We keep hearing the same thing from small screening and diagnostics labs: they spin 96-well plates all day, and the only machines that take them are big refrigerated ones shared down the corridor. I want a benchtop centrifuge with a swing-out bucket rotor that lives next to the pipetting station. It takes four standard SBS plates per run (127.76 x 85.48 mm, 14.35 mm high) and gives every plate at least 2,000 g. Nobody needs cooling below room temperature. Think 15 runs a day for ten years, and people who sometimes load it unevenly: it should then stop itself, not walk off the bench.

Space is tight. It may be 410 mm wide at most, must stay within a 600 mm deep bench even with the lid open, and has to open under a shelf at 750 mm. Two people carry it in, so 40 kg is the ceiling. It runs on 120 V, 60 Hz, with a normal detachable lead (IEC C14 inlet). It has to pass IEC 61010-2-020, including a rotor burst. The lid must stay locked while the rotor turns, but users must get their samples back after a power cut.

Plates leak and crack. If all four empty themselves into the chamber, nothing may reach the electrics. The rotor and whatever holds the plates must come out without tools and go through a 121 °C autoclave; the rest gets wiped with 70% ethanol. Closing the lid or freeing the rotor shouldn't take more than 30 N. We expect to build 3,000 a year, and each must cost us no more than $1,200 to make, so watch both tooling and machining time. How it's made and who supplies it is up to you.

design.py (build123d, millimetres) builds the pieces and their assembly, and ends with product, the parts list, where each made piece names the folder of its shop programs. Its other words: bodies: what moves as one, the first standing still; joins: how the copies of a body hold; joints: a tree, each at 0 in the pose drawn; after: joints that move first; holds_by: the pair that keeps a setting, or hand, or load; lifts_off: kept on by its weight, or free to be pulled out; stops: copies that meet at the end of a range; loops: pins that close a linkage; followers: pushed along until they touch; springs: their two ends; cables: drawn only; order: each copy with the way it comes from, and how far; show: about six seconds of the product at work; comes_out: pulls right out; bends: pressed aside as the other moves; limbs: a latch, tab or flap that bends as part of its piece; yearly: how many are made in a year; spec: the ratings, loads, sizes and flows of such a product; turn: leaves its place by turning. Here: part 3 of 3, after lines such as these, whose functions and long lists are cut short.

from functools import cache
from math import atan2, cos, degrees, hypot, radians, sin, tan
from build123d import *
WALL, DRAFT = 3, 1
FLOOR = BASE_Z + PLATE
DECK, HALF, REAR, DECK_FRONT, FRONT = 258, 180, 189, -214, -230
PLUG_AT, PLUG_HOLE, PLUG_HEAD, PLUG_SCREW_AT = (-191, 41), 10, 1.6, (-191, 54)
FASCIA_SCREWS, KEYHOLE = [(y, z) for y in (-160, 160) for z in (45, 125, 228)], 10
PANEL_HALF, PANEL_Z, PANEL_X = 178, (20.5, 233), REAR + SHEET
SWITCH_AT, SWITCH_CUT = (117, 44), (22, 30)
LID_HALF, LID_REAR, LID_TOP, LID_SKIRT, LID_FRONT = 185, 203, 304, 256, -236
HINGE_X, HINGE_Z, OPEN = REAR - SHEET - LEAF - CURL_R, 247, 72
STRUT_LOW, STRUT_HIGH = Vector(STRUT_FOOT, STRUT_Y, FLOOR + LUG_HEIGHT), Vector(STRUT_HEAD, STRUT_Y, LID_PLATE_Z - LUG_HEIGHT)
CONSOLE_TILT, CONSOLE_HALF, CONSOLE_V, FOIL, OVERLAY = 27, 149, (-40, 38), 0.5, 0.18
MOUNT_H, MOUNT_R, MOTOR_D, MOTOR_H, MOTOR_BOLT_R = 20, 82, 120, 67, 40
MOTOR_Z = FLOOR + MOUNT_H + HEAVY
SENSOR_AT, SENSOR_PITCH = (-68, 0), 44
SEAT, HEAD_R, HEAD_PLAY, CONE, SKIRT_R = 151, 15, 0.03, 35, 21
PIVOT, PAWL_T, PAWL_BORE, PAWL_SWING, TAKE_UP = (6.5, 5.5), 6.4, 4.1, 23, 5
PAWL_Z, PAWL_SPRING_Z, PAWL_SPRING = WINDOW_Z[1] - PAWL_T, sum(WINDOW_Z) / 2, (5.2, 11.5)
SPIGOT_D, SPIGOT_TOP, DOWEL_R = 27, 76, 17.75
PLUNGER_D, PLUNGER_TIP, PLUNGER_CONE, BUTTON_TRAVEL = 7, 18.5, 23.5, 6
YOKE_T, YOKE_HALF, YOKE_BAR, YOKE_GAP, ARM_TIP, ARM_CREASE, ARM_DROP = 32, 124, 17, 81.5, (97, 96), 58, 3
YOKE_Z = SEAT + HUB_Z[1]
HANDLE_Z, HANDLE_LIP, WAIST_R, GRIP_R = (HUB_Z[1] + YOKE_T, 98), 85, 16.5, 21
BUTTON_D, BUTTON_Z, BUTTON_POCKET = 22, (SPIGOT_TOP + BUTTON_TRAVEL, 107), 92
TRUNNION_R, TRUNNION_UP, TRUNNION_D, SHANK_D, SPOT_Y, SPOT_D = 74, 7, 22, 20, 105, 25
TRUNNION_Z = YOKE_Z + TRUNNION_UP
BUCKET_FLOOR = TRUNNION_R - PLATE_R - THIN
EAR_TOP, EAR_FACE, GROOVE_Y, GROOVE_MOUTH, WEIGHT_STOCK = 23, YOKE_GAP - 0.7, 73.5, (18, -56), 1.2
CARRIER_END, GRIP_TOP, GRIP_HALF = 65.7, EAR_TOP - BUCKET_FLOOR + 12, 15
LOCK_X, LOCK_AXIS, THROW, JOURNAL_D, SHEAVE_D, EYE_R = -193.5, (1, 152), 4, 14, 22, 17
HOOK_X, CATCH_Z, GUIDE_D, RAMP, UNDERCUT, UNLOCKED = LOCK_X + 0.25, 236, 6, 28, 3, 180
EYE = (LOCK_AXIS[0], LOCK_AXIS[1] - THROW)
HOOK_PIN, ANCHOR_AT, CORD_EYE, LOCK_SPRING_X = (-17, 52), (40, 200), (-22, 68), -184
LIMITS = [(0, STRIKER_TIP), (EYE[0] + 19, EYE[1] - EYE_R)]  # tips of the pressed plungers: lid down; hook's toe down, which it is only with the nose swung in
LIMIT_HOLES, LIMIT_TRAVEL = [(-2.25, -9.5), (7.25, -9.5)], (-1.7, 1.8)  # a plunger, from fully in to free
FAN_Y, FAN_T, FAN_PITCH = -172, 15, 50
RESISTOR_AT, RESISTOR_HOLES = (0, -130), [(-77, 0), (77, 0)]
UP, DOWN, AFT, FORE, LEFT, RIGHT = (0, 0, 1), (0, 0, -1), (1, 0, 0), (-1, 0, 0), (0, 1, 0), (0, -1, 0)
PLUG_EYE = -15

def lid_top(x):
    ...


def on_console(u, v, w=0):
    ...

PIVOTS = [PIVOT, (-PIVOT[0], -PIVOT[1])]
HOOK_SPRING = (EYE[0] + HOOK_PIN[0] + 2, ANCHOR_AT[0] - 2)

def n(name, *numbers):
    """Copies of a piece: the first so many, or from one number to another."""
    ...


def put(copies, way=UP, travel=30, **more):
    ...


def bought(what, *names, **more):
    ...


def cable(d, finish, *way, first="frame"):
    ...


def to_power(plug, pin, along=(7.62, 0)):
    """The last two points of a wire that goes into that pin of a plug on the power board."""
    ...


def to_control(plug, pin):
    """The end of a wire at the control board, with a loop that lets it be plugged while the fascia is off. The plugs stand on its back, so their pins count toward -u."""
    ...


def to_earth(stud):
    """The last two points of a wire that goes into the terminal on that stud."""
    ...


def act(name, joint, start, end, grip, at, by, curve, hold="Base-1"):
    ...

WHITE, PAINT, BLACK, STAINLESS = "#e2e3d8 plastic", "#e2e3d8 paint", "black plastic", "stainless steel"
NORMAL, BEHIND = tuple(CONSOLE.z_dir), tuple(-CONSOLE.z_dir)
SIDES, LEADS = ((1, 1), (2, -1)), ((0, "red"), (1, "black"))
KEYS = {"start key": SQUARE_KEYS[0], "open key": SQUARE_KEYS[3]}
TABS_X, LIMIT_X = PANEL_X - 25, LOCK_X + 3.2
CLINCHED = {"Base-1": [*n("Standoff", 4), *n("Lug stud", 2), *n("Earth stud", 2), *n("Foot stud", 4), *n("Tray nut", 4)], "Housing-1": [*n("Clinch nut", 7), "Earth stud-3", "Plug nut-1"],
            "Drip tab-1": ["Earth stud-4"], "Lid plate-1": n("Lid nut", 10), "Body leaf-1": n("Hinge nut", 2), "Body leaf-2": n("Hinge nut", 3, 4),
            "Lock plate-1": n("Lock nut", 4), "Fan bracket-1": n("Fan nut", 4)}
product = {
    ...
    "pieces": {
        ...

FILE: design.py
        **bought("rocker switch 2-pole 250 V with 6 A thermal circuit breaker, snap-in 22 x 30", "Mains switch", "Rocker", finish=BLACK, grams=6),
        **bought("mains inlet IEC 60320 C14 250 V 10 A", "Mains inlet", finish=BLACK, grams=12),
        **bought("LCD module 192 x 32, backlit, I2C, 5 V 0.3 W", "Display", finish="#dfe6f5 plastic", grams=55),
        **bought("vibration sensor 5 V, analogue output", "Imbalance sensor", finish=BLACK, grams=12),
        **bought("brake resistor 220 ohm 100 W, aluminium-housed, with thermal fuse", "Brake resistor", finish="aluminium", grams=240),
        **bought("fan 60 x 15, 12 V 1.2 W", "Fan", finish=BLACK, grams=40),
        **bought("ring terminal M4, double crimp", "Earth terminal", finish="tin", material="copper"),
        **bought("microplate SBS, 96 wells", "Microplate", finish="clear", material="PS", grams=60, prop=True),  # one of the two that a carrier takes
    },
    "bodies": {
        "frame": ["Base-1"],
        "lid": ["Lid cover-1", "Lid plate-1", "View port-1", *n("Lid screw", 8), *n("Lid leaf", 2), *n("Leaf screw", 4), *n("Lid nut", 10),
                *n("Lug screw", 2), *n("Striker screw", 4), "Strut lug-2", "Strut bush-2", "Strut washer-2", "Strut screw-2", *n("Striker", 2)],
        "strut rod": ["Gas strut rod-1"], "strut tube": ["Gas strut tube-1"],
        "eccentric": ["Eccentric-1", "Lock motor shaft-1", "Eccentric screw-1", "Stop arm-1"], "hook": ["Hook-1", *n("Hook pin", 2)],
        "lid plunger": ["Limit plunger-1"], "hook plunger": ["Limit plunger-2"], "rocker": ["Rocker-1"],
        "spindle": ["Motor shaft-1", "Drive head-1", "Head screw-1", *n("Shaft screw", 2), *n("Pawl pin", 2), *n("Pin screw", 2), *n("Spring screw", 2), *n("Pawl spring", 2)],
        "rotor": ["Yoke-1", "Hub-1", *n("Yoke dowel", 2), *n("Trunnion", 4), *n("Trunnion washer", 4), *n("Trunnion screw", 4), "Handle-1", "Button spring-1"],
        "button": ["Button-1", "Plunger-1"],
        **{f"{body} {k}": [f"{name}-{k}" for name in names] for k in (1, 2)
           for body, *names in (("pawl", "Pawl"), ("bucket", "Bucket"), ("carrier", "Carrier", "Pad"), ("plate", "Microplate"))},
    },
    # Thread-locking compound goes on the handle, the plunger and every screw of motor, mounts, head, trunnions, lock, strut and hinges; no join says so
    "joins": [
        *[[post, "Guard ring-1", "weld"] for post in n("Post", 4)],  # MIG stitches on both sides of each post
        *[[c, sheet, "press"] for sheet, copies in CLINCHED.items() for c in copies],  # self-clinching
        *[[c, "Hub-1", "press"] for c in n("Yoke dowel", 2)], *[[c, "Hook-1", "press"] for c in n("Hook pin", 2)],
        *[[c, "Lock plate-1", "press"] for c in ("Guide pin-1", "Stop pin-1", "Anchor pin-1")], ["Stop arm-1", "Eccentric-1", "press"],
        ["Striker-1", "Striker-2", "weld"],  # along both edges
        *[[c, "Housing-1", "weld"] for c in n("Gutter", 2)],  # spot welds; the powder coat seals the lap
        ["Warning label-1", "Housing-1", "glue"], ["Tray liner-1", "Air tray-1", "glue"], ["Panel foil-1", "Fascia-1", "glue"], ["Panel overlay-1", "Panel foil-1", "glue"],
        ["Pad-1", "Carrier-1", "rests"], ["Pad-2", "Carrier-2", "rests"],
        ["Display-1", "Control board-1", "solder"], ["Release plug-1", "Housing-1", "snap"], ["Mains switch-1", "Rear panel-1", "snap"],
    ],
    "joints": [
        {"name": "lid", "type": "hinge", "on": "frame", "moves": "lid", "at": (HINGE_X, 0, HINGE_Z), "axis": LEFT, "range": [0, OPEN], "after": {"lock": UNLOCKED},
         "holds_by": ["Gas strut tube-1", "Gas strut rod-1"]},
        {"name": "strut swing", "type": "hinge", "on": "frame", "moves": "strut rod", "at": STRUT_LOW, "axis": LEFT},
        {"name": "strut", "type": "slide", "on": "strut rod", "moves": "strut tube", "at": STRUT_HIGH, "axis": (STRUT_HIGH - STRUT_LOW).normalized()},
        {"name": "lock", "type": "hinge", "on": "frame", "moves": "eccentric", "at": (LOCK_X, *LOCK_AXIS), "axis": FORE, "range": [0, UNLOCKED], "holds_by": ["Lock motor-1", "Lock motor shaft-1"]},
        # Counted on the eccentric, which turns half round in the eye; against the frame the hook only rocks 4 degrees in and 9 out
        {"name": "hook", "type": "hinge", "on": "eccentric", "moves": "hook", "at": (HOOK_X, *EYE), "axis": FORE, "range": [-UNLOCKED - 10, 6]},
        *[{"name": f"{name} switch", "type": "slide", "on": "frame", "moves": f"{name} plunger", "at": (LOCK_X + 3.2, *tip), "axis": UP, "range": LIMIT_TRAVEL} for name, tip in zip(("lid", "hook"), LIMITS)],
        {"name": "mains", "type": "hinge", "on": "frame", "moves": "rocker", "at": (PANEL_X, *SWITCH_AT), "axis": LEFT, "range": [0, 20], "holds_by": ["Rocker-1", "Mains switch-1"]},
        {"name": "spin", "type": "hinge", "on": "frame", "moves": "spindle", "at": (0, 0, MOTOR_Z + MOTOR_H), "axis": UP},
        {"name": "rotor", "type": "slide", "on": "spindle", "moves": "rotor", "at": (0, 0, SEAT), "axis": UP, "range": [0, 40], "comes_out": True,
         "after": {"lock": UNLOCKED, "lid": OPEN, "button": BUTTON_TRAVEL}},
        {"name": "button", "type": "slide", "on": "rotor", "moves": "button", "at": (0, 0, SEAT + HANDLE_LIP), "axis": DOWN, "range": [0, BUTTON_TRAVEL]},
        *[joint for k, s in SIDES for joint in (
            {"name": f"pawl {k}", "type": "hinge", "on": "spindle", "moves": f"pawl {k}", "at": (*PIVOTS[k - 1], SEAT + PAWL_SPRING_Z), "axis": DOWN, "range": [-TAKE_UP, PAWL_SWING]},
            # Only lifting a bucket needs the lid open; it swings with the lid shut
            {"name": f"bucket {k}", "type": "turn-slide", "on": "rotor", "moves": f"bucket {k}", "at": (s * TRUNNION_R, 0, TRUNNION_Z), "axis": UP, "about": (0, -s, 0),
             "range": {"slide": [0, 65], "turn": [0, 90]}, "holds_by": "load", "comes_out": True, "after": {"lock": UNLOCKED, "lid": OPEN}},
            {"name": f"carrier {k}", "type": "slide", "on": f"bucket {k}", "moves": f"carrier {k}", "at": (s * TRUNNION_R, 0, TRUNNION_Z + BUCKET_FLOOR), "axis": UP,
             "range": [0, 65], "comes_out": True, "lifts_off": True, "after": {"lock": UNLOCKED, "lid": OPEN}},
            {"name": f"plate {k}", "type": "slide", "on": f"carrier {k}", "moves": f"plate {k}", "at": (s * TRUNNION_R, 0, TRUNNION_Z + BUCKET_FLOOR), "axis": UP,
             "range": [0, 65], "comes_out": True, "lifts_off": True, "after": {"lock": UNLOCKED, "lid": OPEN}})],
    ],
    "stops": [{"joint": "lid", "at": OPEN, "between": ["Gas strut tube-1", "Gas strut rod-1"]},
              {"joint": "button", "at": 0, "between": ["Button-1", "Handle-1"]}, {"joint": "button", "at": BUTTON_TRAVEL, "between": ["Button-1", "Hub-1"]},
              {"joint": "lock", "at": 0, "between": ["Stop arm-1", "Stop pin-1"]}, {"joint": "lock", "at": UNLOCKED, "between": ["Stop arm-1", "Guide pin-1"]},
              {"joint": "rotor", "at": 0, "between": ["Hub-1", "Drive head-1"]},
              *[{"joint": f"carrier {k}", "at": 0, "between": [f"Carrier-{k}", f"Bucket-{k}"]} for k in (1, 2)],
              *[{"joint": f"plate {k}", "at": 0, "between": [f"Microplate-{k}", f"Carrier-{k}"]} for k in (1, 2)]],
    "loops": [{"between": ["strut tube", "lid"], "at": STRUT_HIGH, "axis": LEFT}],
    "followers": [{"joint": "hook", "between": ["Hook-1", "Guide pin-1"], "toward": 1},
                  {"joint": "lid switch", "between": ["Limit plunger-1", *n("Striker", 2)], "toward": 1}, {"joint": "hook switch", "between": ["Limit plunger-2", "Hook-1"], "toward": 1},
                  *[{"joint": f"pawl {k}", "between": [f"Pawl-{k}", "Plunger-1", "Hub-1"], "toward": -1} for k in (1, 2)]],
    "bends": [["Gasket-1", "Lid plate-1"]],
    "springs": [{"copy": "Button spring-1", "from": ["rotor", (0, 0, SEAT + SPIGOT_TOP)], "to": ["button", (0, 0, SEAT + BUTTON_POCKET)]},
                {"copy": "Hook spring-1", "from": ["hook", (LOCK_SPRING_X, HOOK_SPRING[0], ANCHOR_AT[1])], "to": ["frame", (LOCK_SPRING_X, HOOK_SPRING[1], ANCHOR_AT[1])]},
                *[{"copy": f"Pawl spring-{k}", "from": [f"pawl {k}", (0, s * PAWL_SPRING[0], SEAT + PAWL_SPRING_Z)], "to": ["spindle", (0, s * PAWL_SPRING[1], SEAT + PAWL_SPRING_Z)]} for k, s in SIDES]],
    "limbs": [{"name": name, "of": "Keymat-1", "box": [(u - 7.3, v - 6.8, -WALL - 1.5), (u + 7.3, v + 6.8, 2)], "at": on_console(u, v + 7, -WALL - 0.5), "axis": RIGHT, "range": [0, 3]} for name, (u, v) in KEYS.items()],
    "cables": [
        *[wire for k, colour in ((0, "brown"), (1, "blue")) for wire in (
            cable(2.6, colour, (TABS_X, 93, 39 + 14 * k), (159, 99, 43 + 13 * k), (154, 108 + 10 * k, 50 + 6 * k), (TABS_X - 2, 112 + 10 * k, 50)),  # IEC 60320 C14: from outside, earth up, line is on the left
            cable(2.6, colour, (TABS_X - 2, 112 + 10 * k, 38), (153, 106 + 4 * k, 36), (152 + 4 * k, 80, 62), *to_power("mains", k)))],
        cable(2.6, "green", (TABS_X + 2, 89, 46), (148, 92, 45), (124, 92, 38), *to_earth(0)),  # the supply's earth has a stud to itself
        cable(2.6, "green", (36, 48, 70), (55, 78, 58), (66, 96, 34), *to_earth(1)),
        cable(2.6, "green", *to_earth(1)[::-1], (72, 116, 45), (110, 133, 80), (150, 136, 102), (172, 158, 110), *to_earth(2)),
        cable(2.6, "green", *to_earth(2)[::-1], (172, 172, 104), (171, 173, 70), *to_earth(3)),
        *[cable(2.2, colour, (36, -48, 66 + 4 * k), (60, -80, 70 + 4 * k), (105, -94, 72 + 4 * k), *to_power("motor", k)) for k, colour in enumerate(("black", "brown", "grey"))],
        *[cable(2, colour, (RESISTOR_AT[0] + 70, RESISTOR_AT[1] + 10 - 20 * k, FLOOR + 12), (88, -118 - 18 * k, 42), (98, -102 - 6 * k, 88), (118, -40 + 6 * k, 84), *to_power("brake", k, (0, 7.62))) for k, colour in LEADS],
        *[cable(1.5, colour, *to_power("control", k, (0, 2.5))[::-1], (30, 105 + 2 * k, 75), (-150, 88 + 2 * k, 80), (-205, 82 + 2 * k, 88), (-212, 2 * k, 122), *to_control("power", k - 1.5))
          for k, colour in enumerate(("white", "yellow", "orange", "red", "black"))],
        *[cable(1.2, colour, (-48, 36, 70 + 2 * k), (-90, 62, 78 + 2 * k), (-195, 80 + 2 * k, 105), (-214, 72 + 2 * k, 124), *to_control("tacho", k - 1.5))
          for k, colour in enumerate(("red", "white", "black", "yellow", "orange"))],
        *[cable(1.2, colour, (SENSOR_AT[0] - 5.5, 2 * k, MOTOR_Z + 8), (-110, 20 + 2 * k, 62), (-195, 94 + 2 * k, 100), (-214, 88 + 2 * k, 124), *to_control("shake", k - 0.5)) for k, colour in enumerate(("red", "white", "black"))],
        *[wire for k, colour in LEADS for wire in (
            cable(1.2, colour, (-174 + 2 * k, FAN_Y + FAN_T, 96), (-180 + 2 * k, -140, 100), (-212, -100 + 2 * k, 122), *to_control("fan", k - 1)),
            cable(1.4, colour, (-205 - 8 * k, LOCK_AXIS[0] + 63, LOCK_AXIS[1]), (-212 - 6 * k, 74, 160), (-230, 30, 180 + 2 * k), (-226, -50, 160 + 2 * k), *to_control("lock", k)),
            cable(1.2, colour, (LIMIT_X, 10.5 - 16 * k, LIMITS[0][1] - 16), (-183, 16 - 10 * k, 207), (-184, 70, 207 + 2 * k), (-208, 74, 208 + 2 * k), (-226, 24, 184 + 2 * k), *to_control("lid", k)),
            cable(1.2, colour, (LIMIT_X, LIMITS[1][0] + 10.5 - 16 * k, LIMITS[1][1] - 16), (-186, 35 - 14 * k, 106 - 2 * k), (-185, 72, 110 - 2 * k), (-200, 76, 116 - 2 * k), (-216, 58, 126 - 2 * k), *to_control("hook", k)))],
        cable(1.5, "red", (LOCK_SPRING_X, EYE[0] + CORD_EYE[0] - 1.4, EYE[1] + CORD_EYE[1]), (-184, -40, 204), (-184, -60, 130), (-186, -80, 45), (-190, -130, 32),
              (PLUG_AT[0], -HALF - PLUG_EYE + 2.6, PLUG_AT[1]), first="hook"),  # release cord, tied in the neck of a pin, with slack to draw the plug out
    ],
    "order": [
        put(["Base-1"]), put(CLINCHED["Base-1"][:8], DOWN), put(CLINCHED["Base-1"][8:]), put(n("Foot", 4), DOWN), put(n("Motor mount", 3)), put(n("Mount screw", 3), DOWN),
        {"group": "drive", "steps": [
            put(["Motor-1", "Motor shaft-1"]), put(["Motor plate-1"], DOWN), put(n("Motor screw", 4), DOWN),
            put(["Drive head-1"], UP, 40), put(["Head screw-1"], UP, 45),
            *[step for k, s in SIDES for step in (put([f"Shaft screw-{k}"], (0, s, 0)), put([f"Pawl-{k}"], (s, 0, 0)), put([f"Pawl pin-{k}"]),
                                                  put([f"Pin screw-{k}"], (*PIVOTS[k - 1], 0)), put([f"Pawl spring-{k}"], (0, s, 0)), put([f"Spring screw-{k}"], (0, s, 0)))]]},
        put(["@drive"]), put(n("Mount nut", 3)), put(["Imbalance sensor-1"]), put(n("Sensor screw", 2)),
        {"group": "bracket", "steps": [put(["Fan bracket-1"]), put(n("Fan nut", 4), RIGHT)]}, put(["@bracket"]),
        put(["Power board-1", "Brake resistor-1", "Baffle-1", *n("Earth terminal", 2), "Strut lug-1"]),
        put([*n("Board screw", 4), *n("Resistor screw", 2), *n("Baffle screw", 2), *n("Bracket screw", 2), *n("Earth nut", 2), *n("Lug nut", 2)]),
        put(["Fan-1"], LEFT, 10), put(n("Fan screw", 4), LEFT, 22),
        put(["Gas strut tube-1", "Gas strut rod-1"]), *[put([f"Strut {part}-1"], RIGHT) for part in ("bush", "washer", "screw")],
        {"group": "guard", "steps": [put(["Guard ring-1"]), put(n("Post", 4), UP, 240)]},
        put(["@guard"], UP, 200), put(n("Post washer", 4), DOWN), put(n("Post screw", 4), DOWN),
        {"group": "tray", "steps": [put(["Air tray-1"]), put(["Tray liner-1"])]},
        put(["@tray"], DOWN), put(n("Tray screw", 4), DOWN),
        {"group": "bowl", "steps": [put(["Bowl-1"]), put(["Motor boot-1"])]},
        put(["@bowl"], UP, 150),
        {"group": "lock", "steps": [
            put(["Lock plate-1"]), put(n("Lock nut", 2), DOWN), put(n("Lock nut", 3, 4)), put(["Guide pin-1", "Stop pin-1", "Anchor pin-1"], AFT), put(["Lock motor-1", "Lock motor shaft-1"], FORE), put(n("Lock motor screw", 4), AFT),
            put(["Limit switch-1", "Limit plunger-1"], AFT), put(["Limit switch-2", "Limit plunger-2"], AFT), put(n("Limit screw", 4), AFT),
            {"group": "hook", "steps": [put(["Hook-1"]), put(n("Hook pin", 2), AFT)]}, put(["@hook"], AFT),
            {"group": "eccentric", "steps": [put(["Eccentric-1"]), put(["Stop arm-1"], DOWN)]}, put(["@eccentric"], AFT), put(["Eccentric screw-1"], UP, 7), put(["Hook spring-1"], AFT)]},

        {"group": "front", "steps": [
            put(["Fascia-1"]), put(["Keymat-1"], BEHIND),
            {"group": "controls", "steps": [put(["Control board-1"]), put(["Display-1"], NORMAL)]},
            put(["@controls"], BEHIND, 60), put(n("Control screw", 8), BEHIND), put(n("Fascia screw", 6), AFT), put(["Panel foil-1"], NORMAL), put(["Panel overlay-1"], NORMAL)]},
        {"group": "shell", "steps": [
            put(["Housing-1"]), put(n("Gutter", 2), DOWN), put(n("Clinch nut", 7), FORE), put(["Plug nut-1"], LEFT), put(["Earth stud-3"], AFT), put(["Earth terminal-3"], FORE), put(["Earth nut-3"], FORE),
            put(["Gasket-1"]), put(["@lock"], DOWN, 250), put(n("Lock screw", 2)), put(["Release plug-1"], RIGHT), put(["Plug screw-1"], RIGHT), put(["Warning label-1"], RIGHT)]},
        put(["@shell"], UP, 260), put(n("Post washer", 5, 8)), put(n("Deck screw", 4)), put(n("Lock foot screw", 2), DOWN),
        {"put": ["@front"], "path": [(0, 0, -KEYHOLE), (-60, 0, 0)]}, put(n("Front screw", 2), DOWN),  # plugged, hooked in and pushed up
        {"group": "rotor", "steps": [
            put(["Yoke-1"]), put(n("Trunnion", 2), RIGHT), put(n("Trunnion", 3, 4), LEFT),
            *[put(n(f"Trunnion {part}", *copies), way) for part in ("washer", "screw") for copies, way in (((1, 2), LEFT), ((3, 4), RIGHT))],
            {"group": "hub", "steps": [put(["Hub-1"]), put(n("Yoke dowel", 2))]}, put(["@hub"], DOWN, 45), put(["Button spring-1"]),
            {"group": "button", "steps": [put(["Button-1"]), put(["Plunger-1"], DOWN)]}, put(["@button"], UP, 75), put(["Handle-1"], UP, 50)]},
        put(["@rotor"], UP, 130),  # the hub's cone folds the pawls in on the way
        put(n("Bucket", 2), UP, 120),
        {"group": "carriers", "steps": [put(n("Carrier", 2)), put(n("Pad", 2), UP, 90), put(n("Microplate", 2), UP, 90)]},
        put(["@carriers"], UP, 120),
        *[{"group": f"hinge {k}", "steps": [put([f"Lid leaf-{k}"]), put([f"Body leaf-{k}"], DOWN), put(CLINCHED[f"Body leaf-{k}"], FORE),
                                            put([f"Hinge pin-{k}"], LEFT, 55), put([f"Hinge clip-{k}"], AFT)]} for k in (1, 2)],
        {"group": "lid", "steps": [
            put(["Lid cover-1"]), put(["View port-1"], DOWN, 60), {"group": "plate", "steps": [put(["Lid plate-1"]), put(n("Lid nut", 10))]},
            put(["@plate"], DOWN), put(n("Lid screw", 8), DOWN),
            put(["@hinge 1"], DOWN), put(["@hinge 2"], DOWN), put(n("Leaf screw", 4), DOWN),
            {"group": "striker", "steps": [put(["Striker-1"]), put(["Striker-2"], RIGHT)]}, put(["@striker"], DOWN), put(["Strut lug-2"], DOWN), put([*n("Lug screw", 2), *n("Striker screw", 4)], DOWN)]},
        put(["@lid"], UP, 260), put(n("Hinge washer", 4), AFT), put(n("Hinge screw", 4), AFT),  # with the lock open
        *[{"put": [f"Strut {part}-2"], "path": [(0, -18, 0), (0, 0, -62), (120, 0, 0)]} for part in ("bush", "washer", "screw")],  # in the open, with the lid raised and the strut at full length
        {"group": "rear", "steps": [
            put(["Drip tab-1"]), put(["Earth stud-4"], AFT), put(["Rear panel-1"], AFT, 35), put(n("Rivet", 4), AFT), put(["Mains inlet-1"], AFT), put(n("Inlet screw", 2), AFT),
            put(n("Inlet nut", 2), FORE), put(["Earth terminal-4"], FORE), put(["Earth nut-4"], FORE), put(["Mains switch-1", "Rocker-1"], AFT)]},
        put(["@rear"], AFT, 40), put(n("Panel washer", 7), AFT), put(n("Panel screw", 7), AFT),
    ],
    "show": [{"move": {"lock": UNLOCKED}, "seconds": 0.5}, {"move": {"lid": OPEN}, "seconds": 1.5},
             {"move": {"spin": 360, "bucket 1.turn": 90, "bucket 2.turn": 90}, "seconds": 1.2}, {"move": {"spin": 1080}, "seconds": 1, "steady": True},
             {"move": {"spin": 1440, "bucket 1.turn": 0, "bucket 2.turn": 0}, "seconds": 1.2}, {"move": {"lid": 0}, "seconds": 1}, {"move": {"lock": 0}, "seconds": 0.6}],
    "spec": {
        "size": [480, 370, 310], "grams": 35000, "volts": 120, "watts": 310, "rpm": 4400, "rcf": 2576,  # the depth is without the drip tab
        "mates": [["Carrier-1", "SBS nest"], ["Microplate-1", "SBS plate"], ["Microplate-1", "wells 96"]],
        "wetted": ["Bucket-1", "Carrier-1", "Pad-1", "Yoke-1"], "meets": ["water", "ethanol", "autoclave"], "range_c": [2, 121],  # by spills and cleaning; only the plate touches the sample
        "loads": [{"joint": "spin", "newton_metres": 1.5}],
        "acts": [
            act("switch on", "mains", 0, 20, "Rocker-1", (PANEL_X + 7.2, SWITCH_AT[0], SWITCH_AT[1] - 8), ["the rocker's own spring"], [[0, 8], [9, 40], [11, -16], [20, 48]]),
            act("key press", "open key", 0, 3, "Keymat-1", on_console(*KEYS["open key"], FOIL), ["Panel overlay-1", "Keymat-1", "the dome of the switch"], [[0, 0], [0.8, 0.5], [2, 3], [2.5, 2.4], [3, 5]]),
            act("lid open", "lid", 0, OPEN, "Lid cover-1", (-150, -LID_HALF + 1.5, 251.4), ["Gas strut tube-1"], [[0, -10], [36, -11], [OPEN - 2, -9], [OPEN, 10]]),
            act("rotor on", "rotor", 40, 0, "Handle-1", (0, GRIP_R, SEAT + HANDLE_Z[1] - 2), ["Pawl spring-1", "Pawl spring-2"], [[40, -35], [20, -28], [0, -28]]),
            act("bucket hang", "bucket 1.slide", 65, 0, "Bucket-1", (TRUNNION_R, GROOVE_Y - 3, TRUNNION_Z + EAR_TOP - 2), [], [[65, -5.9], [0, -5.9]]),
            act("plate in nest", "plate 1", 65, 0, "Microplate-1", (TRUNNION_R + 41, 0, TRUNNION_Z + BUCKET_FLOOR + 12), [], [[65, -0.6], [0, -0.6]]),
            act("carrier in", "carrier 1", 65, 0, "Carrier-1", (TRUNNION_R, CARRIER_END + 4, TRUNNION_Z + BUCKET_FLOOR + GRIP_TOP - 2), [], [[65, -1.1], [0, -1.1]]),
            act("turn the rotor by hand", "spin", 0, 180, "Yoke-1", (0, YOKE_HALF, YOKE_Z + YOKE_T / 2), ["the motor's bearings"], [[0, 15], [5, 10], [180, 10]]),
            act("lid latch", "lid", OPEN, 0, "Lid cover-1", (-158, 0, lid_top(-158)), ["Gas strut tube-1", ["Gasket-1", "Lid plate-1"]], [[OPEN, 9], [36, 11], [0.5, 10], [0, 18]]),
            act("release button", "button", 0, BUTTON_TRAVEL, "Button-1", (0, 0, SEAT + BUTTON_Z[1]), ["Button spring-1", "Pawl spring-1", "Pawl spring-2"], [[0, 6], [2, 9], [BUTTON_TRAVEL, 16]], "Handle-1"),
            act("lift", "rotor", 0, 40, "Handle-1", (0, GRIP_R, SEAT + HANDLE_Z[1] - 2), [], [[0, 37], [40, 35]]),
        ],
    },
}
